We need a powered helper arm that bolts onto our automatic tire changers. Fitters working alone struggle with stiff low-profile tires. They want a third hand that pushes the rim into the table's jaws, presses the sidewall down to let the lever in, keeps the top bead down while the table turns, and lifts the bottom bead. It has to cover rims from 10 to 24 inches.

It goes on the right rear of the machine, on a flat upright face with four M12 bolts, 132 mm apart across and 68 mm apart in height. Air comes from the machine's own lubricated 8 mm line at 8 to 10 bar. I want 2 kN of downward press anywhere from 350 to 900 mm out from the arm's main pivot, and at least 300 mm of powered travel up and down. The press tool also needs 100 mm of height setting of its own, to suit different sidewalls. Unloaded arms should swing with 30 N or less and stay where they're left. When the fitter lets go of the control, everything must stop and hold. A stuck bead must not break anything, and no metal may touch the wheel where we press or lift, because people bring in expensive alloys.

Keep it under 1.4 m tall from the bottom of its mount, in any position, and under 90 kg. It lives in a wet, dirty workshop with tire soap everywhere. We expect to sell about 1,500 a year at a middle price: solid, but not a showpiece.

**Design reasoning**

**What the wheel asks for**

The rims' radii run from 127 to 305 mm, so anything that follows the rim edge must move 178 mm. The top bead has to be held at two places: one tool stays put while the other travels round with the wheel. Lifting the bottom bead is a third job, from below. All three are vertical pushes made far from the mount, so overturning governs the frame, not the push itself.

**One lift for three tools**

| Choice | Taken | Alternative | Why it loses |
|---|---|---|---|
| Power | one air cylinder lifts a carriage with all tools | a cylinder for each tool | three cylinders and three valves at a middle price |
| Reach | jointed arm on two upright pivots | straight sliding arm | a bar that reaches 900 mm sticks out 550 mm behind its pivot when set to 350 mm |
| Cylinder's place | beside the column | inside it | a 60 mm tube with a 6 mm wall leaves 48 mm; a 40 mm bore gives at most 1.0 kN at 8 bar, before the rod's area is taken off |
| Bore | 75 mm | 63 mm | 2.29 kN at the rod leaves 1.5 kN at 900 mm after guide friction |

The main arm is 625 mm between pivots and the forearm 375 mm. The tool works from 257 mm out, where the spindle meets the main arm, to 1,000 mm. Neither weight nor a vertical load can turn an upright pivot, so the arms stay put if the mount is plumb. The forearm hangs below the main arm and folds under it.

**Force, and what the guide takes back**

Pulling down at 8 bar, the 75 mm piston with its 18 mm rod gives 0.8 × (4,418 − 254) = 3,330 N. The tool's overturning moment goes into PTFE-faced liners 213 mm apart, and their friction (about 0.06) uses part of the pull. At 900 mm, straight ahead or sideways, 3,330 / (1 + 2 × 0.06 × 900/213) = 2,210 N remains. With liners 120 mm apart it would be 1,750 N. On a diagonal, both pairs of guide faces are loaded and 1,940 N remains. The weight of the moving parts, an estimated 35 kg, adds about 200 N to these figures.

Lifting is limited on purpose. A regulator on the lower port is set to 4 bar: 0.4 × 4,418 = 1,770 N, of which about 1 kN is estimated to reach the disc. A stuck bead then stalls the cylinder. The upper port is held to 8 bar, so a 10 bar supply does not raise the press force.

A spring-centred hand valve with a closed centre traps the air on both sides of the piston when released. It sits at the arm's tip, under a guard. But trapped air is a spring: if a bead gives way after release, up to 3,330 + 340 = 3,670 N drives the tool on, perhaps into a hand. Before the arm is sold, the piston rod needs a spring-applied lock for at least that load, and 300 mm of travel must remain. The lock may open only while the lever is held over and the air already pushes the way the lever asks, or a call for lift would first throw the tool down.

**Where the steel works hardest**

At full reach, with that weight helping, the stall force is (3,330 + 340) / (1 + 2 × 0.06 × 1,000/213) = 2,350 N, or 2,350 N·m.

- Column, 60 × 60 × 6: bare between the cylinder housing and the rail. On the diagonal, at most 2.35 × 10⁶ × 38.7 / 587,000 = 155 MPa.
- Main arm, 60 × 6 tube: 2,350 × 972 / 12,520 = 182 MPa at the root. The tube weighs 8 kg/m and takes the hoses inside; a solid bar at 22 kg/m would add about 10 kg to swing by hand.
- Elbow pin, 30 mm: 2,350 × 375 / 2,630 = 335 MPa, and 475 MPa if the cylinder's whole 3.33 kN arrived. It is quenched and tempered 42CrMo4, not welded, and has no step where it bends most.
- Roller bar, 28 mm: 2,800 × 325 / 2,155 = 420 MPa fully out at stall, so it is the same steel.

These are the stresses of a single stall. How many stalls the welds at the main arm's root and the rail's lower end outlast has to be worked out before release.

The carriage is a C of 10 mm plates round a 90 × 10 mm rail. The liners try to pry it open, so its corner seams fill 8 mm bevels. Six set screws take up the play through loose gibs.

The cylinder rocks on a pin at each end, so weld errors and a bending column do not load its rod sideways.

**Three tools that touch the wheel**

- **Press block.** It swivels under a spindle with a 12 mm lead, turned by a star knob over 174 mm. The dry nylon nut has a friction angle of about 17°, twice the thread's 8°, so the setting holds while the thread is dry. Tire soap can bring the friction angle below 8°, so the spindle needs a clamp or a finer lead unless a soaped trial at full load shows that it holds. A finned cone plugs into the block to push the rim down, and pulls off for tire work.
- **Roller.** It rides on a bar that slides 295 mm and is clamped by a knob.
- **Lifting disc.** It is 245 mm across, spins freely and leans 12° so that one edge enters under the tire. Its arm locks in 7° steps. The steel washer and screw that hold the disc would stand 13 mm below a flat hub and could come down on a rim, so they sit in a ringed recess: 17 − 5 − 8 = 4 mm inside it. The hub still bears on its axle over 52 mm, and a stuck bead at the disc's edge presses it there with 6 × 1,000 × 110 / (20 × 52²) = 12 MPa at most.

**Making 1,500 a year**

That is enough for simple plastic moulds, but too few for press tools or casting dies.

| Pieces | Material | Process | What it asks of the shape |
|---|---|---|---|
| Bracket, foot, lugs, carriage plates, gibs | S355 plate | laser, drill, tap | flat outlines; pivot holes reamed after welding |
| Cylinder cheeks | S355, 4 mm | laser, press brake | one bend radius |
| Covers, duct, control box | DC01, 2 mm | laser, press brake | reliefs; holes clear of bends |
| Column, arms | S355 tube | saw, bend, cope | bend radius over two diameters |
| Bosses, sleeve, bar guide | S355 | turn, weld | bores masked from powder |
| Elbow pin, roller bar, spindle | 42CrMo4 | turn; blacken or zinc | no welds |
| Pivot pins, piston rod | C45 | turn; rod ground and hard chromed | lead-in cones for the seal |
| Caps and piston; barrel | 6061-T6; 6063-T6 | turn; saw and hard anodise | seal seats cut in one chucking |
| Block, sole, cone, disc | PA6-GF30 | injection mould | even walls, ribs, draft |
| Roller; nut and collar | acetal; PA6 | turn | room for the nylon to swell |

The sole is welded to the block on a hot plate and closes its ribs with a smooth face. Welded steel is powder coated, and the column drains through a 16 mm hole in foot and bracket.

Bought: valve, regulators, fittings, hose, seals, dry bushes, liners, clevis, knobs, grip, plugs and fasteners.

**Order of assembly**

1. Weld and coat the frame, carriage and arms; press in bushes and nut.
2. Bolt the frame to its bracket. Close the cylinder with its tie rods and pin it between the cheeks.
3. Slide the carriage down the rail from the top, set the gibs, pin the rod and plug the column.
4. Hang the disc arm, then the main arm. Draw the hoses through it, fit the valve and hang the forearm.
5. Screw in the spindle; add knob, collar, block and cone.
6. Lead the hoses down to the cylinder and the air line, then fit duct, roller bar and covers.

**Verdicts**

| Target | Result |
|---|---|
| 2 kN from 350 to 900 mm | to be tested: 2.2 kN square on, 1.94 kN on the diagonal before moving weight and seal drag |
| Reach | met, 257 to 1,000 mm |
| Powered travel 300 mm | met as drawn, 360 mm; to be checked with the rod lock, which may take 60 mm at most |
| Rims 10 to 24 in | roller's travel met, 295 mm for 178; the disc's place under each size to be tested |
| Height setting 100 mm | range met, 174 mm; its hold with soap on the thread is open |
| Swing at 30 N, stay put | to be tested |
| Stop and hold | missed: trapped air is springy and can leak; a rod lock for 3,670 N that takes 60 mm of travel at most, and the valves that open it, have to be worked out and then tested |
| Stuck bead | to be tested at the disc's 1 kN, and with block and roller at stall, up to 2.8 kN as drawn |
| No metal on the wheel | met at the working faces, and under the disc, where screw and washer lie 4 mm inside their recess |
| Under 1.4 m | met, 1,237 mm with carriage and spindle right up |
| Under 90 kg | estimated 76 kg; to be weighed |
| Mount and air line | fit met: 14 mm holes at 132 × 68 mm, 8 mm tee; the load on the bolts and the machine's face at 2,350 N·m is still to be calculated |
| 8 to 10 bar | met; barrel hoop stress 1 × 75 / (2 × 2.5) = 15 MPa at 10 bar, against a yield of about 170 MPa; the valve is rated for 10 bar |
| Wet workshop | to be tested |
| 1,500 a year | processes chosen to suit; not shown until the welding and machining hours per arm are added up |
| Middle price | not costed |

The model still lacks the rod lock and the control that releases it.

Three more points stay open. The lift is much weaker than the press, so a very stiff lower bead may stall it: the force such beads need must be measured, and the lower regulator and disc arm matched to it. The press force depends on a greased rail: if soap washes the grease out and the force drops under 2 kN, the liners must stand further apart or the bore must grow. The ribbed nylon block is the least certain piece in the load path, so the first one must be proof-loaded to 4 kN.

design.py (build123d, millimetres) builds the pieces and their assembly, and ends with product, the parts list, where each made piece names the folder of its shop programs. Its other words: bodies: what moves as one, the first standing still; joins: how the copies of a body hold; joints: a tree, each at 0 in the pose drawn; flexible: thin and springy; stops: copies that meet at the end of a range; cables: drawn only; order: each copy with the way it comes from, and how far; show: about six seconds of the product at work; stands: false if it is held, hung or bolted down; mounted: what a wall, door or bench holds; part_of: the larger machine; carries: the load of its use; yearly: how many are made in a year; spec: the ratings, loads, sizes and flows of such a product; lead: screwed in along its way. Part 1 of 3:

FILE: design.py
"""Pneumatic helper arm for a tire changer. The column's axis is z, and its rail faces -x."""
from math import cos, radians, sin, tan

from build123d import *


SHEET = 2  # covers, duct and box; also their inside bend radius
PITCH = {4: 0.7, 5: 0.8, 6: 1, 8: 1.25, 10: 1.5, 12: 1.75}
PORT_D, PORT_PITCH, PORT_DRILL, PORT_DEPTH = 9.73, 0.907, 8.8, 8  # G1/8 (ISO 228)

# Frame
BRACKET_T, BRACKET_BACK, BRACKET_X, BACK_H = 20, 130, (-220, -25), 130
BRACKET_FLAT = [(BRACKET_X[1], 95), (20, 72), (76, 22), (76, -18), (40, -18), (-50, -58), (-128, -58), (-160, 10), (BRACKET_X[0], 90)]
BRACE_X, BRACE_W, BRACE_T = (-168, -41), 44, 10  # they stiffen the bracket's corner
HOST_HOLE, HOST_HOLES = 14, [(x, z) for x in (-198, -66) for z in (40, 108)]  # for the M12 bolts of the host's cabinet
FOOT_T, DRAIN_D = 15, 16
FOOT_TOP = BRACKET_T + FOOT_T
FOOT_OUTLINE = [(-152, -62), (38, -62), (38, -20), (80, -20), (80, 26), (24, 76), (-25, 76), (-25, 61), (-47, 61), (-47, 100), (-152, 100)]
FOOT_BOLTS = [(52, -1), (5, 55), (-66, 80), (-135, 80)]
FOOT_SCREWS, SCREW_SINK = [(-112, -34), (-62, -34)], 22.4  # countersunk from below
GUSSET_W, GUSSET_H, GUSSET_T, GUSSET_Y = 36, 120, 8, 22
COLUMN, COLUMN_WALL, COLUMN_R, COLUMN_TOP = 60, 6, 9, 1208
HOSE_HOLE, HOSE_Y, HOSE_Z = 15, -8, (53, 400)  # each hose goes in at the column's back, and out at its far side
STAY_Y, STAY_Z, SPARE_Z = 15, 1134, 1152  # holes for a stay that is not fitted; two screws only close them
RAIL_W, RAIL_T, RAIL_Z, RAIL_L = 90, 10, 580, 625
RAIL_X = -(COLUMN + RAIL_T) / 2
DUCT_W, DUCT_D, DUCT_Z, DUCT_L, DUCT_SCREWS = 40, 22, 245, 658, (270, 882)

# Cylinder: a closed unit that rocks on a pin at each end
AXIS_X = -90  # of the cylinder and of the main pivot
BORE, BARREL_WALL, STROKE, ROD_D, STEM_D = 75, 2.5, 360, 18, 12
CAP, CAP_R, LOWER_CAP_H, UPPER_CAP_H, SPIGOT_H, CAP_SEAL_Z = 90, 6, 35, 26, 10, 5
CHAMBER_D, CHAMBER_H = 28, 19  # room for the piston's nut
TIE_HOLES, TIE_TAP, TIE_OUT = [(x, y) for x in (-35, 35) for y in (-35, 35)], 21, 12
SEAL_ROOT, SEAL_W, LEAD_IN = 69.2, 4.7, (0.8, 2.5)  # groove for an O-ring of 69 x 3.5, and the barrel's mouth
PISTON_H, PISTON_SEAL_Z, BAND_Z, BAND_D, BAND_W, BUMPER_T = 28, 20, 8, 72, 8, 3
ROD_BUSH_D, ROD_BUSH_L, ROD_SEAL_Z = 22, 20, -14
WIPER_Z, WIPER_D, WIPER_H, WIPER_MOUTH = -22.5, 24, 4, 22  # housing for a wiper of 18 x 24 x 4, whose lip stands out through the mouth
ROD_HOLE, ROD_SEAL_D, ROD_SEAL_W = 18.5, 22.1, 3.4  # groove for an O-ring of 17.5 x 2.5
PORT_X, PORT_OFFSET, PORT_L, AIR_Y, AIR_D = -22, 10, 30, 19, 6  # the ports face the far side
REGULATOR_OUT, REGULATOR_L = 18, 40
BASE_PIN_D, BASE_PIN_Z, BASE_LAND, BASE_RELIEF = 16, 50, 24, 18  # the cap bears on the pin's middle only
BARREL_L = STROKE + PISTON_H + 2 * (SPIGOT_H + BUMPER_T)
BARREL_Z = FOOT_TOP + 2 + LOWER_CAP_H
BARREL_TOP = BARREL_Z + BARREL_L
PISTON_TOP = BARREL_TOP - SPIGOT_H - BUMPER_T
PORT_Z = (BARREL_Z - PORT_OFFSET, BARREL_TOP + PORT_OFFSET)
TIE_L = TIE_TAP - 3 + BARREL_L + UPPER_CAP_H + TIE_OUT
LOWER_STEM, UPPER_STEM, ROD_TOP, ROD_FLATS, FLATS_L = 48, 28, 895, 14, 12
ROD_NECK_D, ROD_LEAD = 16.5, 2.5  # the flats lie on a neck that clears the rod's seal, and a cone at each end leads the seal on
ROD_L = ROD_TOP - PISTON_TOP
ROD_LAND = ROD_L - FLATS_L - ROD_LEAD
CLEVIS, CLEVIS_Z, CLEVIS_EYE = 24, ROD_TOP + 10, 48  # DIN 71752, 12 x 24
STEM_SEAL_Z, STEM_SEAL_D, STEM_SEAL_W = 14, 15.2, 2.8  # groove for an O-ring of 11.5 x 2, on the plain part of the stem
CLIPS = {BASE_PIN_D: (12, 23, 1.3), STEM_D: (9, 18.5, 1.1)}  # DIN 6799 for each pin: groove, outside, thickness

# Cylinder housing: two welded cheeks that brace the column, and a cover
SHROUD_X, SHROUD_Y, SHROUD_Z, SHROUD_TOP = (-150, -COLUMN / 2), 52, FOOT_TOP + 1, 532
CHEEK_T, CHEEK_R, CHEEK_END, CHEEK_HOLE, PORT_WINDOW = 4, 8, 17, (-119, 235), 22
LAP_X, LAP_SCREW_X, LAP_SCREW_Z, LID_SLOT = -124, -135, (104, 460), 24

# Carriage
CARRIAGE_Z, CARRIAGE_L, PLATE_T = 925, 270, 10
WELD_BEVEL = 8  # on the sides' long edges
LINER_W, LINER_L, LINER_T, LINER_Z = 12, 24, 2, (960, 1173)  # greased PTFE on a steel back, with a friction of 0.06
GIB_T, GIB_GAP, GIB_SEAT, ADJUST_Y, ADJUST_L = 6, 1, 7, 38, 25
LIP_Y = RAIL_W / 2 - LINER_W
FAR_Y = RAIL_W / 2 + LINER_T  # the insides of the two side plates
NEAR_Y = -FAR_Y - GIB_T - GIB_GAP
GIB_X, LIP_X = RAIL_X - RAIL_T / 2 - LINER_T - GIB_T, RAIL_X + RAIL_T / 2 + LINER_T
FRONT_X, BACK_X = GIB_X - GIB_GAP - PLATE_T, LIP_X + PLATE_T
LUG_T, LUG_R, LUG_BASE = 12, 28, 76
ROD_LUG_R, ROD_LUG_H = 16, 54
COVER_X, COVER_Y, COVER_Z, COVER_TOP, COVER_HOLE_X, COVER_HOLE_Z = (-50, 57), (-178, -10), 640, 1045, 3.5, (710, 965)
TAB_X, TAB_Y, TAB_SCREWS = 28, (-164, -104), [(40, -152), (40, -118)]  # the cover's fixing tabs

# Pivots
PIN_D, BUSH_D, BUSH_L, END_PLAY = 30, 34, 20, 0.5  # dry bushes
THRUST_D, THRUST_T = 40, 1.5  # thrust washers, picked from 0.5 to 3 thick to suit each welded fork
BOSS_D, BOSS_L, PIN_HEAD, STOP_D, STOP_T = 56, 80, (36, 5), 38, 5
END_TAP, END_WASHER_D, END_WASHER_T = 20, 24, 2  # M8 in each shaft's end, for its washer
LUG_ABOVE = BOSS_L / 2 + THRUST_T + END_PLAY  # the lugs' undersides, from the middle of a boss
LUG_BELOW = -BOSS_L / 2 - THRUST_T - LUG_T
FORK_H = LUG_ABOVE + LUG_T - LUG_BELOW
PIN_SHORT = 0.4  # the end screw clamps the pin in its fork, at 10 Nm; less than the end play, so that it cannot pinch the boss

# Main arm and control box
ARM_Z, ARM_ANGLE, ARM_D, ARM_WALL, ARM_START, ARM_L = 1090, 213, 60, 6, 8, 680
ELBOW, ELBOW_D, ELBOW_L, HOSE_HOLE_X, HOSE_HOLE_D = 625, 40, 68, 305, 20
ELBOW_BOSS_L = 22  # one boss in each wall of the arm; the hoses pass between them
BOX_ANGLE, BOX_W, BOX_D, BOX_Z, BOX_TAB, BOX_WINDOW = 45, 100, 46, (-46, 94), 20, (70, 36)
BOX_SCREW_X, BOX_SCREW_Y, PANEL_W, LEVER_Z, VALVE_NECK = 13, 26, 95, 60, 22
GUARD_D, GUARD_R, GUARD_W, GUARD_L, GUARD_Z = 8, 10, BOX_W + 8, 134, 88
VALVE_W, VALVE_D, VALVE_PORT_X = 30, 32, 28
VALVE_PORTS, VALVE_VENTS, ELBOW_OUT = [(1, 0), (-1, 9), (-1, -9)], (18, -18), 12  # (side, z) of P, A and B

# Forearm and spindle
TUBE_D, TUBE_WALL = 48, 5
FORE_Z, FORE_ANGLE, FORE_TAIL, FORE_X, FORE_Y, FORE_R, FORE_END = 1010, 152, 55, 225, 300, 120, 17
FORE_BOSS_Z, ELBOW_HEAD = 981, (38, 3)
FORE_BOSS_L = ARM_Z - ELBOW_L / 2 - THRUST_T - END_PLAY - FORE_BOSS_Z
ELBOW_PIN_L = ARM_Z + ELBOW_L / 2 + THRUST_T - FORE_BOSS_Z
SLEEVE_D, SLEEVE_L = 55, 76
NUT_D, NUT_L, NUT_SINK, KEY_ANGLE, KEY_Z, KEY_DEPTH = 42, 60, 4, 120, 30, 2.5  # a set screw keys the nut
SCREW_D, SCREW_ROOT, LEAD, RIDGE, SCREW_L = 30, 23, 12, 4, 213
SCREW_PLAY, FLANK_PLAY = 0.6, 1  # room for the nylon nut to swell in its sleeve
NUT_Z = FORE_Z - SLEEVE_L / 2
SCREW_Z = NUT_Z - 6 * LEAD
NECK_D, NECK_L, NECK_R = 22, 20, 2
FLANGE_T, SWIVEL_D, SWIVEL_R = 5, 20, 1.5  # below the neck
SWIVEL = SWIVEL_D - 0.3  # the journals of block, disc and roller
KNOB_D, KNOB_H, KNOB_HEAD, KNOB_SEAT, KNOB_PIN_Z, KNOB_STUD, DOG_D, DOG_L = 54, 32, 15, 16, 8, 20, 7, 5
COLLAR_D, COLLAR_H = 35, 19
BLOCK_TOP = SCREW_Z - NECK_L - COLLAR_H
BLOCK_ROWS = [(0, -14, 14, 14, 13), (-7, -19, 19, 18, 12), (-28, -24, 24, 22, 7), (-62, -40, 26, 24, 7), (-81, -72, 27, 25, 10), (-90, -77, 27.5, 25.5, 12), (-102, -78, 28, 26, 12)]  # z, x0, x1, half width, corner
BLOCK_FLUTES, FLUTE_Z = [(13, -23, 0), (13, 23, 0), (25, -8, 90), (25, 8, 90)], -30  # x, y, turn
BLOCK_RIBS, BLOCK_WALL, BLOCK_WEB, BLOCK_BOSS = (-24, -41, -58), 3.5, 2.5, 58
SOLE_Z, SOLE_ANGLE, SOLE_T, SOLE_X, SOLE_W, SOLE_R = -83.5, 10, 4.5, (-82, 38), 56, 14
SOCKET_D, SOCKET_WALL, SOCKET_TOP = 25, 3, -BLOCK_BOSS - 1  # takes the cone
SPINDLE_END = -NECK_L - COLLAR_H - END_PLAY - BLOCK_BOSS
CONE_D, CONE_H, CONE_TIP_R, CONE_SHANK_D, CONE_SHANK_Z, FIN_T = 120, 45, 12.5, 36, (-8, 11), 4.4
SPIGOT_L, SPIGOT_BORE, GRIP_RING_Z, GRIP_RING_D, GRIP_RING_W = 43, 17, 30, 21.6, 2.7  # groove for an O-ring of 21.5 x 2, which holds the cone with about 30 N

# Disc arm
DISC_PIVOT, DISC_ANGLE, DISC_ARM_Z, DROP, DISC_BEND_R, DISC_ARM_L = (-35, -112), 218, 825, 191, 200, 584
DISC_BOSS_Z = COVER_TOP - SHEET - LUG_T - LUG_ABOVE
DISC_SWING, PEG_D, PEG_X = [-49, 14], 14, (35, 44)  # a peg between the lugs ends the swing on each side
LOCK_R, LOCK_ANGLE, NOTCH_STEP, SECTOR_R, SECTOR_T = 50, -47, 7, 60, 5  # the knob's point enters a notched sector
LOCK_AT = (DISC_PIVOT[0] + LOCK_R * cos(radians(LOCK_ANGLE)), DISC_PIVOT[1] + LOCK_R * sin(radians(LOCK_ANGLE)))
NOTCHES = range(LOCK_ANGLE - DISC_SWING[1], LOCK_ANGLE - DISC_SWING[0] + 1, NOTCH_STEP)
SECTOR = (NOTCHES[0] - 12, NOTCHES[-1] + 12)
PEGS = [(Pos(*DISC_PIVOT) * Rot(0, 0, a) * Pos(x, y)).position for a, x, y in (
    (DISC_ANGLE + DISC_SWING[0], PEG_X[0], -(TUBE_D + PEG_D) / 2), (SECTOR[1] + DISC_SWING[1], PEG_X[1], PEG_D / 2))]
HOSE_EYE, HOSE_EYE_D = (32, -84), 18  # far enough back for the hoses to arch into it
LOOP_X, LOOP_Y, LOOP_Z, LOOP_R, LOOP_END = 42, -50, 670, 55, DUCT_Z + DUCT_L + 20  # the hoses' loop behind the cover
AXLE_X, DISC_TILT, AXLE_D, AXLE_TOP, AXLE_SHOULDER = 542, 12, 22, 22, 72
DISC_D, DISC_RIM, DISC_WALL, DISC_CONE_D, DISC_CONE_H, DISC_HUB_D, DISC_H = 245, 10, 4.4, 143, 21, 38, 55
DISC_RIBS, RIB_DROP, RIB_RING, RIB_T = 12, 14, 70, 2.6  # the ribs reach below the rim, and are doubled outside a ring
WELL_R, WELL_L = 20.5, 17  # washer and screw lie sunk under the disc's hub, within a smaller ring
HANDLE_X, HANDLE_D, HANDLE_L, HANDLE_MITRE, HANDLE_ROLL, HANDLE_RISE, GRIP_L, GRIP_SEAT = 545, 10, 116, 50, 15, 32, 90, 25

# Bead roller
POST_X, POST_TOP, POST_END = -45, 1020, 3  # of the column's tube
BAR_Z, BAR_ANGLE, BAR_D, BAR_TAIL, BAR_NOSE = 868, 158, 28, 190, 315
GUIDE_D, GUIDE_BORE, GUIDE_BACK, GUIDE_FRONT = 42.4, 28.5, 90, 120
BAR_LOCK_X, LOCK_BOSS_D, LOCK_BOSS_L = 60, 18, 16
ROLLER_D, ROLLER_L, ROLLER_NOSE_D, ROLLER_TAPER, RECESS_D, RECESS_L = 50, 90, 42, 60, 26, 16  # washer and screw lie sunk in the nose
BAR_END = BAR_NOSE + ROLLER_L - RECESS_L + END_PLAY

UP, DOWN = (Align.CENTER, Align.CENTER, Align.MIN), (Align.CENTER, Align.CENTER, Align.MAX)
CUT = Mode.SUBTRACT


def facing(point, way):
    """A place whose z points along way."""
    return Plane(point, z_dir=way).location


def bore(d, depth):
    Cylinder(d / 2, depth, align=DOWN, mode=CUT)


def tapped(size, depth):
    """A blind thread, with its core hole three pitches deeper."""
    bore(size, depth)
    bore(round(size - PITCH[size] + 0.01, 1), depth + 3 * PITCH[size])


def groove(z, d0, d1, width):
    add(ring(d0, d1, width).moved(Pos(0, 0, z - width / 2)), mode=CUT)


def steps(z, *rounds):
    """Cylinders (diameter, length), one on another from z upward."""
    for d, length in rounds:
        with Locations((0, 0, z)):
            Cylinder(d / 2, length, align=UP)
        z += length


def rims(part, *heights):
    """The round edges at these heights."""
    return [e for e in part.edges().filter_by(GeomType.CIRCLE) if any(abs(e.center().Z - z) < 0.01 for z in heights)]


def folded(corners, t=SHEET, r=SHEET):
    """The section of a sheet with square bends, from its outside corners taken anticlockwise."""
    outer = [Vector(c) for c in corners]
    left = [Vector(), *(Vector(0, 0, t).cross((b - a).normalized()) for a, b in zip(outer, outer[1:])), Vector()]
    inner = [c + a + b for c, a, b in zip(outer, left, left[1:])]
    with BuildSketch() as section:
        Polygon(*outer, *reversed(inner), align=None)
        for bends, radius in ((outer[1:-1], r + t), (inner[1:-1], r)):
            fillet([v for v in section.vertices() if Vector(v) in bends], radius)
    return section.sketch


def block(x, y, z, mode=Mode.ADD):
    with Locations((x[0], y[0], z[0])):
        Box(x[1] - x[0], y[1] - y[0], z[1] - z[0], align=Align.MIN, mode=mode)


def tube(d, wall):
    with BuildSketch() as section:
        Circle(d / 2)
        Circle(d / 2 - wall, mode=CUT)
    return section.sketch


def box_tube(size, wall, r):
    with BuildSketch() as section:
        RectangleRounded(size, size, r)
        RectangleRounded(size - 2 * wall, size - 2 * wall, r - wall, mode=CUT)
    return section.sketch


def ring(inside, outside, length):
    with BuildPart() as p:
        extrude(tube(outside, (outside - inside) / 2), length)
    return p.part


# ---- Frame
def make_bracket_shelf():
    with BuildPart() as p:
        with BuildSketch():
            Polygon(*reversed(BRACKET_FLAT), *[(x, BRACKET_BACK) for x in reversed(BRACKET_X)], align=None)
            with Locations(*FOOT_BOLTS):
                Circle(5, mode=CUT)
            Circle(DRAIN_D / 2, mode=CUT)
        extrude(amount=BRACKET_T)
        with Locations(*[Pos(at) * FLIP for at in FOOT_SCREWS]):
            CounterSinkHole(5.5, SCREW_SINK / 2, counter_sink_angle=90)
    return p.part


def make_bracket_back():
    with BuildPart() as p:
        with BuildSketch():
            with Locations((BRACKET_X[0], 0)):
                Rectangle(BRACKET_X[1] - BRACKET_X[0], BACK_H, align=Align.MIN)
            with Locations(*HOST_HOLES):
                Circle(HOST_HOLE / 2, mode=CUT)
        extrude(amount=BRACKET_T)
    return p.part


def make_foot():
    with BuildPart() as p:
        with BuildSketch() as outline:
            Polygon(*FOOT_OUTLINE, align=None)
            fillet(outline.vertices(), 6)
            with Locations(*FOOT_BOLTS):
                Circle(5.5, mode=CUT)
            with Locations(*FOOT_SCREWS):
                Circle(5, mode=CUT)
            Circle(DRAIN_D / 2, mode=CUT)  # vents and drains the column
        extrude(amount=FOOT_T)
    return p.part


def gusset(w, h, t):
    with BuildPart() as p:
        with BuildSketch():
            Polygon((8, 0), (w, 0), (w, 8), (6, h), (0, h), (0, 8), align=None)
        extrude(amount=t)
    return p.part


def make_bracket_brace():
    return gusset(BRACE_W, BACK_H - 10, BRACE_T)


def make_gusset():
    return gusset(GUSSET_W, GUSSET_H, GUSSET_T)


def make_column():
    back = lambda y, z: facing((COLUMN / 2, y, z - FOOT_TOP), (1, 0, 0))
    with BuildPart() as p:
        extrude(box_tube(COLUMN, COLUMN_WALL, COLUMN_R), COLUMN_TOP - FOOT_TOP)
        with Locations(*[Pos(0, 0, -FOOT_TOP) * at for at in HOSE_HOLES]):
            bore(HOSE_HOLE, COLUMN_WALL + 1)
        for d, places in ((8, [(y, STAY_Z) for y in (-STAY_Y, STAY_Y)]), (5, [(y, SPARE_Z) for y in (-STAY_Y, STAY_Y)] + [(0, z) for z in DUCT_SCREWS])):
            with Locations(*[back(*place) for place in places]):
                bore(d, COLUMN_WALL + 1)
    return p.part


def make_rail():
    with BuildPart() as p:
        Box(RAIL_T, RAIL_W, RAIL_L, align=UP)
    return p.part


def make_hose_duct():
    with BuildPart() as p:
        extrude(folded([(0, -DUCT_W / 2), (DUCT_D, -DUCT_W / 2), (DUCT_D, DUCT_W / 2), (0, DUCT_W / 2)]), DUCT_L, dir=(0, 0, 1))
        with Locations(*[facing((DUCT_D, 0, z - DUCT_Z), (1, 0, 0)) for z in DUCT_SCREWS]):
            bore(5.5, SHEET)
    return p.part


# ---- Cylinder
def cap(height, side):
    """An end cap with its spigot up and its port on that side; the barrel seats on z = 0."""
    with BuildPart() as p:
        with BuildSketch():
            RectangleRounded(CAP, CAP, CAP_R)
        extrude(amount=-height)
        steps(0, (BORE - 0.2, SPIGOT_H))
        chamfer(rims(p, SPIGOT_H), 1)
        groove(CAP_SEAL_Z, SEAL_ROOT, BORE, SEAL_W)
        with Locations(facing((PORT_X, side * CAP / 2, -PORT_OFFSET), (0, side, 0))):
            bore(PORT_D, PORT_DEPTH)
            bore(PORT_DRILL, PORT_L)
        with Locations((PORT_X, side * AIR_Y, SPIGOT_H)):
            bore(AIR_D, SPIGOT_H + PORT_OFFSET)
    return p.part


def make_lower_cap():
    with BuildPart() as p:
        add(cap(LOWER_CAP_H, 1))
        with Locations((0, 0, SPIGOT_H)):
            bore(CHAMBER_D, CHAMBER_H)
        with Locations(*TIE_HOLES):
            tapped(8, TIE_TAP)
        with Locations(*[facing((0, s * CAP / 2, BASE_PIN_Z - BARREL_Z), (0, s, 0)) for s in (-1, 1)]):
            bore(BASE_PIN_D, CAP / 2)
            bore(BASE_RELIEF, (CAP - BASE_LAND) / 2)
            with Locations((0, 0, (BASE_LAND - CAP) / 2)):
                Cone(0, BASE_RELIEF / 2, 0.3 * BASE_RELIEF, align=DOWN, mode=CUT)
    return p.part


def make_upper_cap():
    with BuildPart() as p:
        add(cap(UPPER_CAP_H, -1))
        with Locations((0, 0, SPIGOT_H)):
            bore(ROD_BUSH_D, ROD_BUSH_L)
        bore(ROD_HOLE, UPPER_CAP_H)
        groove(ROD_SEAL_Z, ROD_D, ROD_SEAL_D, ROD_SEAL_W)
        groove(WIPER_Z, ROD_D, WIPER_D, WIPER_H)
        with Locations((0, 0, WIPER_Z)):
            bore(WIPER_MOUTH, WIPER_H)
        with Locations(*TIE_HOLES):
            bore(9, UPPER_CAP_H)
    return p.part


def make_barrel():
    with BuildPart() as p:
        extrude(tube(BORE + 2 * BARREL_WALL, BARREL_WALL), BARREL_L)
        with Locations(Location(), Pos(0, 0, BARREL_L) * FLIP):
            Cone(BORE / 2 + LEAD_IN[0], BORE / 2, LEAD_IN[1], align=UP, mode=CUT)
    return p.part

def make_piston():
    with BuildPart() as p:
        steps(0, (BORE - 0.5, PISTON_H))
        chamfer(rims(p, 0, PISTON_H), 1)
        Hole(STEM_D / 2 + 0.05)
        groove(PISTON_SEAL_Z, SEAL_ROOT, BORE, SEAL_W)
        groove(BAND_Z, BAND_D, BORE, BAND_W + 0.2)
        groove(STEM_SEAL_Z, STEM_D, STEM_SEAL_D, STEM_SEAL_W)
    return p.part

def make_piston_rod():
    with BuildPart() as p:
        steps(-LOWER_STEM, (STEM_D, LOWER_STEM), (ROD_NECK_D, ROD_LEAD), (ROD_D - 0.08, ROD_LAND - ROD_LEAD), (ROD_NECK_D, ROD_LEAD + FLATS_L), (STEM_D, UPPER_STEM))
        with Locations(Pos(0, 0, ROD_LEAD) * FLIP, (0, 0, ROD_LAND)):
            Cone((ROD_D - 0.08) / 2, ROD_NECK_D / 2, ROD_LEAD, align=UP)
        chamfer(rims(p, -LOWER_STEM, ROD_L + UPPER_STEM), 1.2)
        chamfer(max(rims(p, ROD_L), key=lambda e: e.radius), 0.8)
        for side in ((-ROD_D, -ROD_FLATS / 2), (ROD_FLATS / 2, ROD_D)):
            block((-ROD_D, ROD_D), side, (ROD_L - FLATS_L, ROD_L), CUT)  # a spanner holds the rod while its nuts go on
    return p.part


def clip_pin(d, play, grip):
    """Its head lies under z = 0, and its clip just beyond the grip."""
    root, _, t = CLIPS[d]
    with BuildPart() as p:
        steps(-3, (d + 4, 3), (d - play, grip + END_PLAY), (root, t + 0.05), (d - play, 3))
        chamfer(rims(p, -3, grip + END_PLAY + t + 3.05), 0.8)
    return p.part


def make_base_pin():
    return clip_pin(BASE_PIN_D, 0.3, 2 * SHROUD_Y)


def cheek():
    """The near one. It is stitched to foot and column, clear of the cover's lap."""
    with BuildPart() as p:
        with BuildSketch(Plane.XY.offset(FOOT_TOP)):
            add(folded([(SHROUD_X[0] + 2 * SHEET + 1, -SHROUD_Y), (SHROUD_X[1], -SHROUD_Y), (SHROUD_X[1], -CHEEK_END)], CHEEK_T, CHEEK_R))
        extrude(amount=SHROUD_TOP - 2 * SHEET - FOOT_TOP, dir=(0, 0, 1))
        block((SHROUD_X[1] - CHEEK_T, SHROUD_X[1]), (-COLUMN / 2, 0), (FOOT_TOP, FOOT_TOP + 8), CUT)  # clears the column's weld
        with Locations(*[on_cheek(-1, LAP_SCREW_X, z) for z in LAP_SCREW_Z]):
            bore(6, CHEEK_T)
        with Locations(on_cheek(-1, AXIS_X, BASE_PIN_Z)):
            bore(BASE_PIN_D, CHEEK_T)
    return p.part


def make_front_shroud():
    with BuildPart() as p:
        add(cheek())
        with Locations(on_cheek(-1, *CHEEK_HOLE)):
            bore(4, CHEEK_T)
    return p.part


def make_far_shroud():
    with BuildPart() as p:
        add(cheek().mirror(Plane.XZ))
        with Locations(*[on_cheek(1, AXIS_X + PORT_X, z) for z in PORT_Z]):
            bore(PORT_WINDOW, CHEEK_T)
    return p.part


def make_back_shroud():
    x0, x1, y, top = SHROUD_X[0], SHROUD_X[1] - 1, SHROUD_Y + SHEET, SHROUD_TOP - 2 * SHEET
    with BuildPart() as p:
        with BuildSketch(Plane.XY.offset(SHROUD_Z)):
            add(folded([(LAP_X, y), (x0, y), (x0, -y), (LAP_X, -y)]))
        extrude(amount=top - SHROUD_Z, dir=(0, 0, 1))
        with BuildSketch(Plane.XZ):
            add(folded([(x0 + 2 * SHEET + 1, SHROUD_TOP), (x0, SHROUD_TOP), (x0, top - 5)]))
        extrude(amount=y - 2 * SHEET, both=True)
        with BuildSketch(Plane.XY.offset(SHROUD_TOP)) as lid:
            with Locations((x0 + 2 * SHEET + 1, 0)):
                Rectangle(x1 - x0 - 2 * SHEET - 1, 2 * SHROUD_Y, align=(Align.MIN, Align.CENTER))
            fillet(lid.vertices().group_by(Axis.X)[-1], CHEEK_R + CHEEK_T)
            with Locations((x1, 0)):
                SlotCenterToCenter(2 * (x1 - AXIS_X), LID_SLOT, mode=CUT)
        extrude(amount=-SHEET)
        with Locations(*LAP_SCREWS):
            bore(6.6, SHEET)
    return p.part


# ---- Carriage: its plates lie flat, with y up the column
def strip(x0, x1, screws=()):
    with BuildPart() as p:
        with BuildSketch():
            with Locations((x0, 0)):
                Rectangle(x1 - x0, CARRIAGE_L, align=Align.MIN)
            for x in screws:
                with Locations(*[(x, z - CARRIAGE_Z) for z in LINER_Z]):
                    Circle(4, mode=CUT)
        extrude(amount=PLATE_T)
    return p.part


def make_carriage_plate():
    return strip(NEAR_Y, FAR_Y, (-ADJUST_Y, ADJUST_Y))


def carriage_side(inside, screws=()):
    """Its face at z = inside meets plate and lip, and is bevelled for their welds."""
    with BuildPart() as p:
        add(strip(FRONT_X, BACK_X, screws))
        chamfer(p.edges().filter_by(Axis.Y).filter_by_position(Axis.Z, inside - 1, inside + 1), WELD_BEVEL)
    return p.part


def make_near_side():
    return carriage_side(0, (RAIL_X,))


def make_far_side():
    return carriage_side(PLATE_T)


def make_near_lip():
    return strip(NEAR_Y, -LIP_Y)


def make_far_lip():
    return strip(LIP_Y, FAR_Y)


def gib(x0, x1, seats):
    """Bears liners, and fits between its neighbours so that it cannot turn. The adjusters' points sit in its seats, at z = 0."""
    with BuildPart() as p:
        block((x0 + END_PLAY, x1 - END_PLAY), (-LINER_L / 2, LINER_L / 2), (-GIB_T, 0))
        with Locations(*[(x, 0) for x in seats]):
            CounterSinkHole(1.5, GIB_SEAT / 2, counter_sink_angle=90)
    return p.part


def make_gib():
    return gib(-FAR_Y, FAR_Y, (-ADJUST_Y, ADJUST_Y))


def make_side_gib():
    return gib(FRONT_X + PLATE_T - RAIL_X, LIP_X - RAIL_X, (0,))


def make_arm_lug():
    with BuildPart() as p:
        with BuildSketch():
            Polygon((0, -LUG_R), (FRONT_X - AXIS_X, -LUG_BASE / 2), (FRONT_X - AXIS_X, LUG_BASE / 2), (0, LUG_R), align=None)
            Circle(LUG_R)
            Circle(PIN_D / 2, mode=CUT)
        extrude(amount=LUG_T)
    return p.part


def make_rod_lug():
    """Stands upright in the rod's clevis, with play to rock both ways."""
    with BuildPart() as p:
        with BuildSketch():
            Polygon((0, -ROD_LUG_R), (FRONT_X - AXIS_X, -ROD_LUG_R), (FRONT_X - AXIS_X, ROD_LUG_H - ROD_LUG_R), (0, ROD_LUG_R), align=None)
            Circle(ROD_LUG_R)
            Circle(STEM_D / 2 + 0.15, mode=CUT)
        extrude(amount=PLATE_T)
    return p.part


def make_disc_lug():
    """Drawn about the column's axis. Both bear the cover; the upper one also holds the lock, the lower one guides the hoses."""
    (x, y), side = DISC_PIVOT, NEAR_Y - PLATE_T
    with BuildPart() as p:
        with BuildSketch():
            Polygon((PEGS[0].X, side), PEGS[0], (x, y), (x, y - LUG_R), (-12, -168), (51, -168), (51, side), align=None)
            with Locations(DISC_PIVOT):
                Circle(LUG_R)
            with Locations(PEGS[0]):
                Circle(PEG_D - 1)
            with Locations((0, side)):
                Rectangle(200, 20, align=(Align.CENTER, Align.MIN), mode=CUT)
            for d, places in ((PIN_D, [DISC_PIVOT]), (PEG_D + 0.3, PEGS), (10, [LOCK_AT]), (HOSE_EYE_D, [HOSE_EYE]), (5, TAB_SCREWS)):
                with Locations(*places):
                    Circle(d / 2, mode=CUT)
        extrude(amount=LUG_T)
    return p.part


def make_stop_peg():
    return turned(0, 0, (PEG_D, FORK_H))


def make_carriage_cover():
    (x0, x1), (y0, y1) = COVER_X, COVER_Y
    with BuildPart() as p:
        with BuildSketch(Plane.XY.offset(COVER_Z)):
            add(folded([(x0, y0), (x1, y0), (x1, y1)]))
        extrude(amount=COVER_TOP - COVER_Z, dir=(0, 0, 1))
        block((x1 - SHEET, x1), (TAB_Y[0] - SHEET, TAB_Y[1] + SHEET), (COVER_TOP - 3 * SHEET, COVER_TOP), CUT)  # bend reliefs
        with BuildSketch(Plane.XZ.offset(-TAB_Y[1])):
            add(folded([(x1, COVER_TOP - 10), (x1, COVER_TOP), (TAB_X, COVER_TOP)]))
        extrude(amount=TAB_Y[1] - TAB_Y[0], dir=(0, -1, 0))
        with Locations(*[(x, y, COVER_TOP) for x, y in TAB_SCREWS]):
            bore(5.5, SHEET)
        with Locations(*[facing((COVER_HOLE_X, y0, z), (0, -1, 0)) for z in COVER_HOLE_Z]):
            bore(11, SHEET)
    return p.part


def make_cover_tab():
    with BuildPart() as p:
        block((TAB_X, COVER_X[1] - SHEET), TAB_Y, (0, SHEET))
        with Locations(*TAB_SCREWS):
            Hole(3.25)
    return p.part


# ---- Pivots
def boss(d, hole, length):
    with BuildPart() as p:
        steps(0, (d, length))
        Hole(hole / 2)
        chamfer(rims(p, 0, length), 0.5)
    return p.part


def pin(length, head):
    """Its tapped end lies at z = 0."""
    with BuildPart() as p:
        steps(0, (PIN_D - 0.08, length), head)
        chamfer(rims(p, 0, length + head[1]), 1)
        with Locations(FLIP):
            tapped(8, END_TAP)
    return p.part


def make_pivot_boss():
    return boss(BOSS_D, BUSH_D, BOSS_L)


def make_pivot_pin():
    return pin(FORK_H - PIN_SHORT, PIN_HEAD)


def make_stop_washer():
    return ring(9, STOP_D, STOP_T)


# ---- Main arm, along x from its pivot
def make_main_arm():
    """Its root is welded right through, and the toe is dressed."""
    with BuildPart() as p:
        with BuildSketch(Plane.YZ.offset(ARM_START)):
            add(tube(ARM_D, ARM_WALL))
        extrude(amount=ARM_L + ARM_D)
        split(bisect_by=Plane((ARM_L, 0, 0), z_dir=(cos(radians(BOX_ANGLE)), -sin(radians(BOX_ANGLE)), 0)), keep=Keep.BOTTOM)
        Hole(BOSS_D / 2)
        with Locations((ELBOW, 0, 0)):
            Hole(ELBOW_D / 2)
        with Locations(facing((HOSE_HOLE_X, ARM_D / 2, 0), (0, 1, 0))):
            bore(HOSE_HOLE_D, ARM_D / 2)
    return p.part


def make_elbow_boss():
    return boss(ELBOW_D, BUSH_D, ELBOW_BOSS_L)


def make_control_box():
    """Its back lies on the arm's mitre, at x = 0."""
    (z0, z1), y, flat = BOX_Z, BOX_W / 2, 2 * SHEET
    with BuildPart() as p:
        with BuildSketch(Plane.XY.offset(z0 + SHEET + flat)):
            add(folded([(BOX_D, y), (0, y), (0, -y), (BOX_D, -y)]))
        extrude(amount=z1 - z0 - 2 * (SHEET + flat), dir=(0, 0, 1))
        for side in ((-y, SHEET - y), (y - SHEET, y)):
            block((flat + 1, BOX_D), side, BOX_Z)
        with BuildSketch(Plane.XZ):
            add(folded([(BOX_TAB, z1 - SHEET), (0, z1 - SHEET), (0, z0 + SHEET), (BOX_TAB, z0 + SHEET)]))
        extrude(amount=y - flat, both=True)
        with BuildSketch(Plane.YZ):
            SlotOverall(*BOX_WINDOW)  # for the hoses
        extrude(amount=SHEET, mode=CUT)
        with Locations(*BOX_SCREWS):
            bore(5.4, 2 * SHEET)  # for an M4 clinch nut
    return p.part


def make_control_panel():
    z0, z1 = BOX_Z
    with BuildPart() as p:
        with BuildSketch(Plane.XZ):
            add(folded([(SHEET, z0), (BOX_D, z0), (BOX_D, z1), (SHEET, z1)]))
        extrude(amount=PANEL_W / 2, both=True)
        with Locations(*BOX_SCREWS):
            bore(4.5, SHEET)
        with Locations(facing((BOX_D, 0, LEVER_Z), (1, 0, 0))):
            bore(VALVE_NECK + 0.5, SHEET)  # for the valve's M22 neck
    return p.part


def make_guard():
    """A ring that lies along both sides of the box, and is welded there."""
    x0, x1, y = -GUARD_D / 2 - 2, GUARD_L - GUARD_D / 2, GUARD_W / 2
    with BuildPart() as p:
        with BuildLine() as path:
            FilletPolyline((x0, 0.5), (x0, y), (x1, y), (x1, -y), (x0, -y), (x0, -0.5), radius=GUARD_R)
        with BuildSketch(Plane((x0, 0.5, 0), z_dir=(0, 1, 0))):
            Circle(GUARD_D / 2)
        sweep(path=path.line)
    return p.part


# ---- Forearm, along x from the elbow
def make_forearm():
    with BuildPart() as p:
        with BuildLine() as path:
            FilletPolyline((-FORE_TAIL, 0), (FORE_X, 0), (FORE_X, FORE_END - FORE_Y), radius=FORE_R)
        with BuildSketch(Plane.YZ.offset(-FORE_TAIL)):
            add(tube(TUBE_D, TUBE_WALL))
        sweep(path=path.line)
        Hole(ELBOW_D / 2)
        with Locations((FORE_X, -FORE_Y)):
            Hole(SLEEVE_D / 2)
    return p.part


def make_forearm_boss():
    return boss(ELBOW_D, PIN_D, FORE_BOSS_L)


def make_elbow_pin():
    """Loose, and without a step where it is bent most."""
    return pin(ELBOW_PIN_L, ELBOW_HEAD)


def key_at(r):
    return Rot(0, 0, KEY_ANGLE) * facing((r, 0, KEY_Z), (1, 0, 0))


def make_spindle_sleeve():
    with BuildPart() as p:
        steps(0, (SLEEVE_D, SLEEVE_L))
        Hole(SCREW_D / 2 + 0.5)
        Cylinder(NUT_D / 2, NUT_L, align=UP, mode=CUT)
        chamfer(rims(p, 0, SLEEVE_L), 0.8)
        with Locations(key_at(SLEEVE_D / 2)):
            bore(6, SLEEVE_D / 2)
    return p.part


def square_groove(d0, d1, width, z, length):
    """Cuts a right-hand groove of square section, whose middle passes +x at z."""
    with BuildPart() as turn:
        with BuildSketch(Plane.XZ), Locations(((d0 + d1) / 4, 0)):
            Rectangle((d1 - d0) / 2, width)
        sweep(path=Edge.make_helix(LEAD, LEAD, (d0 + d1) / 4), is_frenet=True)
    for k in range(-1, int(length // LEAD) + 2):
        add(turn.part.moved(Pos(0, 0, z + k * LEAD)), mode=CUT)


def make_spindle_nut():
    """Nylon that runs dry: its friction angle of 17 degrees is twice the thread's lead angle, so the spindle stays where it is set."""
    with BuildPart() as p:
        steps(0, (NUT_D + 0.08, NUT_L))
        chamfer(rims(p, 0, NUT_L), 1)
        Hole((SCREW_ROOT + SCREW_PLAY) / 2)
        chamfer([e for e in rims(p, 0, NUT_L) if e.radius < SCREW_D / 2], NUT_SINK)
        square_groove(SCREW_ROOT - 2, SCREW_D + SCREW_PLAY, RIDGE + FLANK_PLAY, -LEAD / 2, NUT_L)
        with Locations(key_at(NUT_D / 2 + 1)):
            bore(6.2, KEY_DEPTH + 1)
    return p.part


def make_spindle():
    """The coarse thread starts at z = 0. The flange lies inside the collar and takes its thrust."""
    flange = -NECK_L - FLANGE_T
    with BuildPart() as p:
        steps(SPINDLE_END, (SWIVEL, flange - SPINDLE_END), (SCREW_D, FLANGE_T), (NECK_D, NECK_L), (SCREW_D, SCREW_L))
        for z, r in ((flange, SWIVEL_R), (-NECK_L, NECK_R), (0, NECK_R)):
            fillet(min(rims(p, z), key=lambda e: e.radius), r)
        square_groove(SCREW_ROOT, SCREW_D + 2, LEAD - RIDGE, 0, SCREW_L)
        steps(SCREW_L, (STEM_D - 0.05, KNOB_SEAT))
        chamfer(rims(p, SPINDLE_END, SCREW_L + KNOB_SEAT), 1.2)
        with Locations(facing((STEM_D / 2, 0, SCREW_L + KNOB_PIN_Z), (1, 0, 0))):
            bore(4, STEM_D)
        with Locations(Pos(0, 0, SPINDLE_END) * FLIP):
            tapped(8, END_TAP)
    return p.part


def make_collar():
    with BuildPart() as p:
        steps(0, (COLLAR_D, COLLAR_H))
        chamfer(rims(p, 0, COLLAR_H), 0.6)
        Hole(SWIVEL_D / 2)
        with Locations((0, 0, COLLAR_H)):
            bore(SCREW_D + 0.2, FLANGE_T)
        chamfer(min(rims(p, COLLAR_H - FLANGE_T), key=lambda e: e.radius), SWIVEL_R)
    return p.part


def block_form(inset=0):
    with BuildPart() as p:
        for z, x0, x1, y, r in BLOCK_ROWS:
            with BuildSketch(Plane.XY.offset(z * (1 + inset / 100))), Locations(((x0 + x1) / 2, 0)):
                RectangleRounded(x1 - x0 - 2 * inset, 2 * (y - inset), r - inset)
        loft(ruled=True)
        if not inset:
            with BuildSketch(Plane.XY.offset(FLUTE_Z)), Locations(*[Location((x, y), turn) for x, y, turn in BLOCK_FLUTES]):
                Rectangle(3, 5)
            extrude(amount=-FLUTE_Z, taper=-0.5, mode=CUT)
    return p.part


SOLE = Plane((0, 0, SOLE_Z)).rotated((0, -SOLE_ANGLE, 0))  # where block and sole are joined


def make_press_block():
    """A ribbed shoe that hangs below z = 0, with its toe toward -x."""
    low, socket = BLOCK_ROWS[-1][0], SOCKET_D / 2 + SOCKET_WALL
    with BuildPart() as room:
        add(block_form(BLOCK_WALL))
        with Locations((0, 0, -BLOCK_BOSS)):
            Cone(SWIVEL_D / 2 + 2.6, SWIVEL_D / 2 + 3.1, BLOCK_BOSS, align=UP, mode=CUT)
        with BuildSketch(Plane.XY.offset(low)):
            with Locations(*[(x, 0) for x in BLOCK_RIBS]):
                Rectangle(1.8, 60)
            Rectangle(160, BLOCK_WEB)
            Rectangle(BLOCK_WEB, 60)
        extrude(amount=-low, taper=-0.5, mode=CUT)
        with Locations((0, 0, -BLOCK_BOSS)):
            clear = Cone(socket + 1.5, socket + 1, -low - BLOCK_BOSS, align=DOWN, mode=Mode.PRIVATE)
        add(clear.fillet(2.5, clear.edges().sort_by(Axis.Z)[-1:]))
    with BuildPart() as p:
        add(block_form())
        add(room.part, mode=CUT)
        split(bisect_by=SOLE)
        bore(SWIVEL_D, BLOCK_BOSS)
    return p.part


def sole_form():
    with BuildPart() as p:
        with Locations((0, 0, SOCKET_TOP)):
            Cone(SOCKET_D / 2 + SOCKET_WALL, SOCKET_D / 2 + SOCKET_WALL - 0.3, SOCKET_TOP - SOLE_Z + SOLE_T, align=DOWN)
        split(bisect_by=SOLE)
        with BuildSketch(SOLE), Locations((sum(SOLE_X) / 2, 0)):
            RectangleRounded(SOLE_X[1] - SOLE_X[0], SOLE_W, SOLE_R)
        extrude(amount=-SOLE_T, taper=SOLE_ANGLE + 2)
        fillet(p.faces().sort_by(Axis(SOLE.origin, SOLE.z_dir))[0].edges(), SOLE_T)
    return p.part


def make_block_sole():
    """Closes the block with a smooth face. The spindle's screw lies 17 deep in its socket."""
    with BuildPart() as p:
        add(sole_form())
        Hole(SOCKET_D / 2)
        fillet(p.edges().filter_by(GeomType.ELLIPSE).filter_by(lambda e: e.is_closed).sort_by(SortBy.LENGTH)[0], 2)
    return p.part

def cone_form():
    """Four fins round a ball-ended tube, below z = 0; the shank and the spigot rise above them."""
    (z0, z1), shank, ball = CONE_SHANK_Z, CONE_SHANK_D / 2, CONE_TIP_R - CONE_H
    with BuildPart() as p:
        with BuildSketch(Plane.XZ):
            with BuildLine():
                Polyline((0, -CONE_H), (0, SPIGOT_L), (SOCKET_D / 2 - 1.1, SPIGOT_L), (SOCKET_D / 2 - 0.35, SPIGOT_L - 2), (SOCKET_D / 2 + 0.1, z0 + 3), (shank - 3, z0 + 3),
                         (shank - 2.8, z1), (shank - 0.2, z1), (shank, 0), (shank - 0.2, z0), (CONE_TIP_R + 0.3, z0), (CONE_TIP_R, ball))
                RadiusArc((CONE_TIP_R, ball), (0, -CONE_H), CONE_TIP_R)
            make_face()
        revolve(axis=Axis.Z)
        for turn in (0, 90):
            for z, reach, t in ((0, CONE_D, FIN_T), (-1.5, CONE_D - 0.2, FIN_T - 0.05), (7 - CONE_H, CONE_TIP_R + 6, FIN_T - 0.8)):
                with BuildSketch(Plane.XY.offset(z)):
                    Rectangle(reach, t, rotation=turn)
            loft(ruled=True)
    return p.part


def cone_moulding():
    with BuildPart() as p:
        add(cone_form())
        with Locations((0, 0, SPIGOT_L)):
            hollow = Cone(SPIGOT_BORE / 2 - 0.3, SPIGOT_BORE / 2 + 0.4, SPIGOT_L + CONE_H - 4, align=DOWN, mode=Mode.PRIVATE)
        add(hollow.fillet(SPIGOT_BORE / 2 - 1, hollow.edges().sort_by(Axis.Z)[:1]), mode=CUT)
    return p.part

def make_cone():
    """Its groove is turned, so that no flash lies under the ring."""
    with BuildPart() as p:
        add(cone_moulding())
        groove(GRIP_RING_Z, GRIP_RING_D, SOCKET_D + 1, GRIP_RING_W)
    return p.part


# ---- Disc arm, along x from its pivot; z = 0 is the axis of its low part
AXLE = Pos(AXLE_X, 0, 0) * Rot(-DISC_TILT, 0, 0)


def make_disc_arm():
    start = (ARM_START, DROP - ARM_START)
    with BuildPart() as p:
        with BuildLine(Plane.XZ) as path:
            FilletPolyline(start, (DROP, 0), (DISC_ARM_L, 0), radius=DISC_BEND_R)
        with BuildSketch(Plane.YZ.offset(DISC_ARM_L)):
            add(tube(TUBE_D, TUBE_WALL))
        sweep(path=path.line)
        Hole(BOSS_D / 2)
        with Locations(AXLE):
            Hole(AXLE_D / 2, TUBE_D)
    return p.part


def make_lock_sector():
    """Lies about the disc arm's boss. Its notches overlap, to a slot with teeth on both sides."""
    with BuildPart() as p:
        with BuildSketch():
            Polygon((0, 0), *[Vector(2 * SECTOR_R, 0).rotate(Axis.Z, a) for a in SECTOR], align=None)
            add(tube(2 * SECTOR_R, SECTOR_R - BOSS_D / 2), mode=Mode.INTERSECT)
            with Locations(*[Vector(LOCK_R, 0).rotate(Axis.Z, a) for a in NOTCHES]):
                Circle(DOG_D / 2 + 0.15, mode=CUT)
        extrude(amount=SECTOR_T)
    return p.part


def make_disc_axle():
    journal = DISC_H + RIB_DROP + END_PLAY - WELL_L
    end = -AXLE_SHOULDER - journal
    with BuildPart() as p:
        steps(end, (SWIVEL, journal), (AXLE_D, AXLE_SHOULDER + AXLE_TOP))
        chamfer(rims(p, end, AXLE_TOP), 1)
        fillet(min(rims(p, -AXLE_SHOULDER), key=lambda e: e.radius), 1)
        with Locations(Pos(0, 0, end) * FLIP):
            tapped(8, END_TAP)
    return p.part


def disc_form(inset=0):
    rim, hub, top = DISC_D / 2 - inset, DISC_HUB_D / 2 - inset * 0.8, DISC_RIM - inset
    with BuildPart() as p:
        with BuildSketch(Plane.XZ) as half:
            Polygon((0, 0), (rim, 0), (rim - 0.3, top), (DISC_CONE_D / 2, top), (hub + 0.7, top + DISC_CONE_H), (hub, DISC_H - inset), (0, DISC_H - inset), align=None)
            fillet([v for v in half.vertices() if v.Y > 0 and v.X > DISC_CONE_D / 2 + 1], 6 - inset)
            fillet([v for v in half.vertices() if abs(v.Y - top - DISC_CONE_H) < 0.1], 6 + inset)
        revolve(axis=Axis.Z)
    return p.part


def make_disc():
    rim, hub, draft = DISC_D / 2 - DISC_WALL / 2, SWIVEL_D / 2 + 2.8, 0.7
    with BuildPart() as reach:
        add(disc_form(DISC_WALL / 2))
        Cone(RIB_RING + RIB_T, rim, RIB_DROP, align=DOWN)
    with BuildPart() as ribs:
        for inner, turn in ((0, 0), (RIB_RING, 180 / DISC_RIBS)):
            with BuildSketch(Plane.YZ.offset(inner), mode=Mode.PRIVATE) as rib:
                Polygon((-RIB_T / 2, -RIB_DROP), (RIB_T / 2, -RIB_DROP), (RIB_T / 2 + draft, DISC_H), (-RIB_T / 2 - draft, DISC_H), align=None)
            web = extrude(Plane.YZ.offset(inner) * rib.sketch_local, rim - inner, mode=Mode.PRIVATE)
            with PolarLocations(0, DISC_RIBS, turn):
                add(web)
        with BuildSketch(Plane.XZ):
            Polygon((0, -RIB_DROP), (hub, -RIB_DROP), (hub + draft, DISC_H), (0, DISC_H), align=None)
            for r in (WELL_R + 1, RIB_RING):
                Polygon((r - RIB_T / 2, -RIB_DROP), (r + RIB_T / 2, -RIB_DROP), (r + RIB_T / 2 + draft, DISC_H), (r - RIB_T / 2 - draft, DISC_H), align=None)
        revolve(axis=Axis.Z)
        add(reach.part, mode=Mode.INTERSECT)
    with BuildPart() as p:
        add(disc_form() - disc_form(DISC_WALL))
        add(ribs.part)
        with Locations((0, 0, -RIB_DROP)):
            Cone(WELL_R + 0.2, WELL_R, WELL_L, align=UP, mode=CUT)
        Hole(SWIVEL_D / 2)
    return p.part


def make_handle_rod():
    with BuildPart() as p:
        steps(-HANDLE_D, (HANDLE_D, HANDLE_L + HANDLE_D))
        chamfer(rims(p, HANDLE_L), 1)
        split(bisect_by=Plane((0, 0, 0), z_dir=(sin(radians(HANDLE_MITRE)), 0, cos(radians(HANDLE_MITRE)))))
    return p.part


# ---- Bead roller
def make_roller_post():
    """Its foot is coped to the bar's guide, whose axis passes the origin."""
    with BuildPart() as p:
        with BuildSketch(Plane.XY.offset(POST_END)):
            add(box_tube(COLUMN, COLUMN_WALL, COLUMN_R))
        extrude(amount=POST_TOP - BAR_Z - POST_END)
        with Locations(Rot(0, 0, BAR_ANGLE) * Rot(0, 90, 0)):
            Hole(GUIDE_D / 2)
    return p.part


def make_bar_guide():
    with BuildPart() as p:
        steps(-GUIDE_BACK, (GUIDE_D, GUIDE_BACK + GUIDE_FRONT))
        Hole(GUIDE_BORE / 2)
        chamfer(rims(p, -GUIDE_BACK, GUIDE_FRONT), 1)
        with Locations(facing((0, -GUIDE_D / 2, BAR_LOCK_X), (0, -1, 0))):
            bore(LOCK_BOSS_D, GUIDE_D / 2)
    return p.part


def make_lock_boss():
    return ring(10, LOCK_BOSS_D, LOCK_BOSS_L)


def make_roller_bar():
    with BuildPart() as p:
        steps(-BAR_TAIL, (BAR_D, BAR_TAIL + BAR_NOSE), (SWIVEL, BAR_END - BAR_NOSE))
        chamfer(rims(p, -BAR_TAIL, BAR_END), 1)
        fillet(min(rims(p, BAR_NOSE), key=lambda e: e.radius), SWIVEL_R)
        with Locations((0, 0, BAR_END), Pos(0, 0, -BAR_TAIL) * FLIP):
            tapped(8, END_TAP)
    return p.part


def make_roller():
    with BuildPart() as p:
        steps(0, (ROLLER_D, ROLLER_L - ROLLER_TAPER))
        with Locations((0, 0, ROLLER_L)):
            Cone(ROLLER_D / 2, ROLLER_NOSE_D / 2, ROLLER_TAPER, align=DOWN)
        fillet(rims(p, 0, ROLLER_L), 5)
        with Locations((0, 0, ROLLER_L)):
            CounterBoreHole(SWIVEL_D / 2, RECESS_D / 2, RECESS_L)
        chamfer(min(rims(p, 0), key=lambda e: e.radius), SWIVEL_R)
    return p.part


# ---- Bought parts
def screw(d, length, head_d, head_h, key, edge=0.6):
    """A socket screw; a large edge radius makes it a button head."""
    with BuildPart() as p:
        steps(-length, (d, length), (head_d, head_h))
        fillet(rims(p, head_h), edge)
        with BuildSketch(Plane.XY.offset(head_h)):
            RegularPolygon(key / 2, 6, major_radius=False)
        extrude(amount=-head_h / 2, mode=CUT)
    return p.part


def adjuster(head):
    """An M8 set screw with a cone point, and a hexagon socket or head; the point would fill a gib's seat at z = 0."""
    with BuildPart() as p:
        with Locations((0, 0, 1 - GIB_SEAT / 2)):
            Cone(1, 4, 3, align=UP)
        steps(4 - GIB_SEAT / 2, (8, ADJUST_L - 3))
        with BuildSketch(Plane.XY.offset(ADJUST_L + 1 - GIB_SEAT / 2)):
            RegularPolygon(5 if head else 2, 6, major_radius=False)
        extrude(amount=6 if head else -5, mode=Mode.ADD if head else CUT)
    return p.part


def make_foot_screw():
    with BuildPart() as p:
        Cone(5, SCREW_SINK / 2, SCREW_SINK / 2 - 5, align=DOWN)
        Cylinder(5, FOOT_TOP, align=DOWN)
        with BuildSketch():
            RegularPolygon(3, 6, major_radius=False)
        extrude(amount=-4.4, mode=CUT)
    return p.part


def hexagon(d, flats, height, collar=0, shank=0):
    """A nut, a lock nut with its collar, or a bolt with its shank."""
    with BuildPart() as p:
        with BuildSketch():
            RegularPolygon(flats / 2, 6, major_radius=False)
        extrude(amount=height)
        if collar:
            steps(height, (flats - 1.1, collar))
        if shank:
            steps(-shank, (d, shank))
        else:
            Hole(d / 2)
    return p.part


def turned(inside, z, *rounds):
    with BuildPart() as p:
        steps(z, *rounds)
        if inside:
            Hole(inside / 2)
    return p.part


def o_ring(inside, cord):
    return Torus((inside + cord) / 2, cord / 2)


def e_clip(root, outside, t):
    with BuildPart() as p:
        add(ring(root, outside, t))
        block((0, outside), (-0.425 * root, 0.425 * root), (0, t), CUT)
    return p.part


def make_clevis():
    """Its pin lies along y."""
    with BuildPart() as p:
        steps(0, (20, CLEVIS_EYE - 30))
        block((-CLEVIS / 2, CLEVIS / 2), (-CLEVIS / 2, CLEVIS / 2), (CLEVIS_EYE - 30, CLEVIS_EYE + 14))
        chamfer(p.edges().filter_by(Axis.Y).group_by(Axis.Z)[-1], 6)
        block((-CLEVIS, CLEVIS), (-STEM_D / 2, STEM_D / 2), (CLEVIS_EYE - CLEVIS, CLEVIS_EYE + CLEVIS), CUT)
        Cylinder(STEM_D / 2, CLEVIS_EYE - CLEVIS, align=UP, mode=CUT)
        with Locations(facing((0, 0, CLEVIS_EYE), (0, 1, 0))):
            Hole(STEM_D / 2)
    return p.part


def make_wear_band():
    with BuildPart() as p:
        add(ring(BAND_D, BORE - 0.1, BAND_W))
        block((0, BORE), (-1, 1), (0, BAND_W), CUT)
    return p.part


def make_column_plug():
    with BuildPart() as p:
        with BuildSketch():
            RectangleRounded(COLUMN + 1, COLUMN + 1, COLUMN_R)
        extrude(amount=3)
        extrude(box_tube(COLUMN - 2 * COLUMN_WALL + 0.1, 2, COLUMN_R - COLUMN_WALL), -14)
    return p.part


def make_tube_plug():
    with BuildPart() as p:
        steps(-14, (TUBE_D - 2 * TUBE_WALL + 0.04, 14), (TUBE_D + 1, 3))
        fillet(rims(p, 3), 1)
        bore(TUBE_D - 2 * TUBE_WALL - 4, 14)
    return p.part
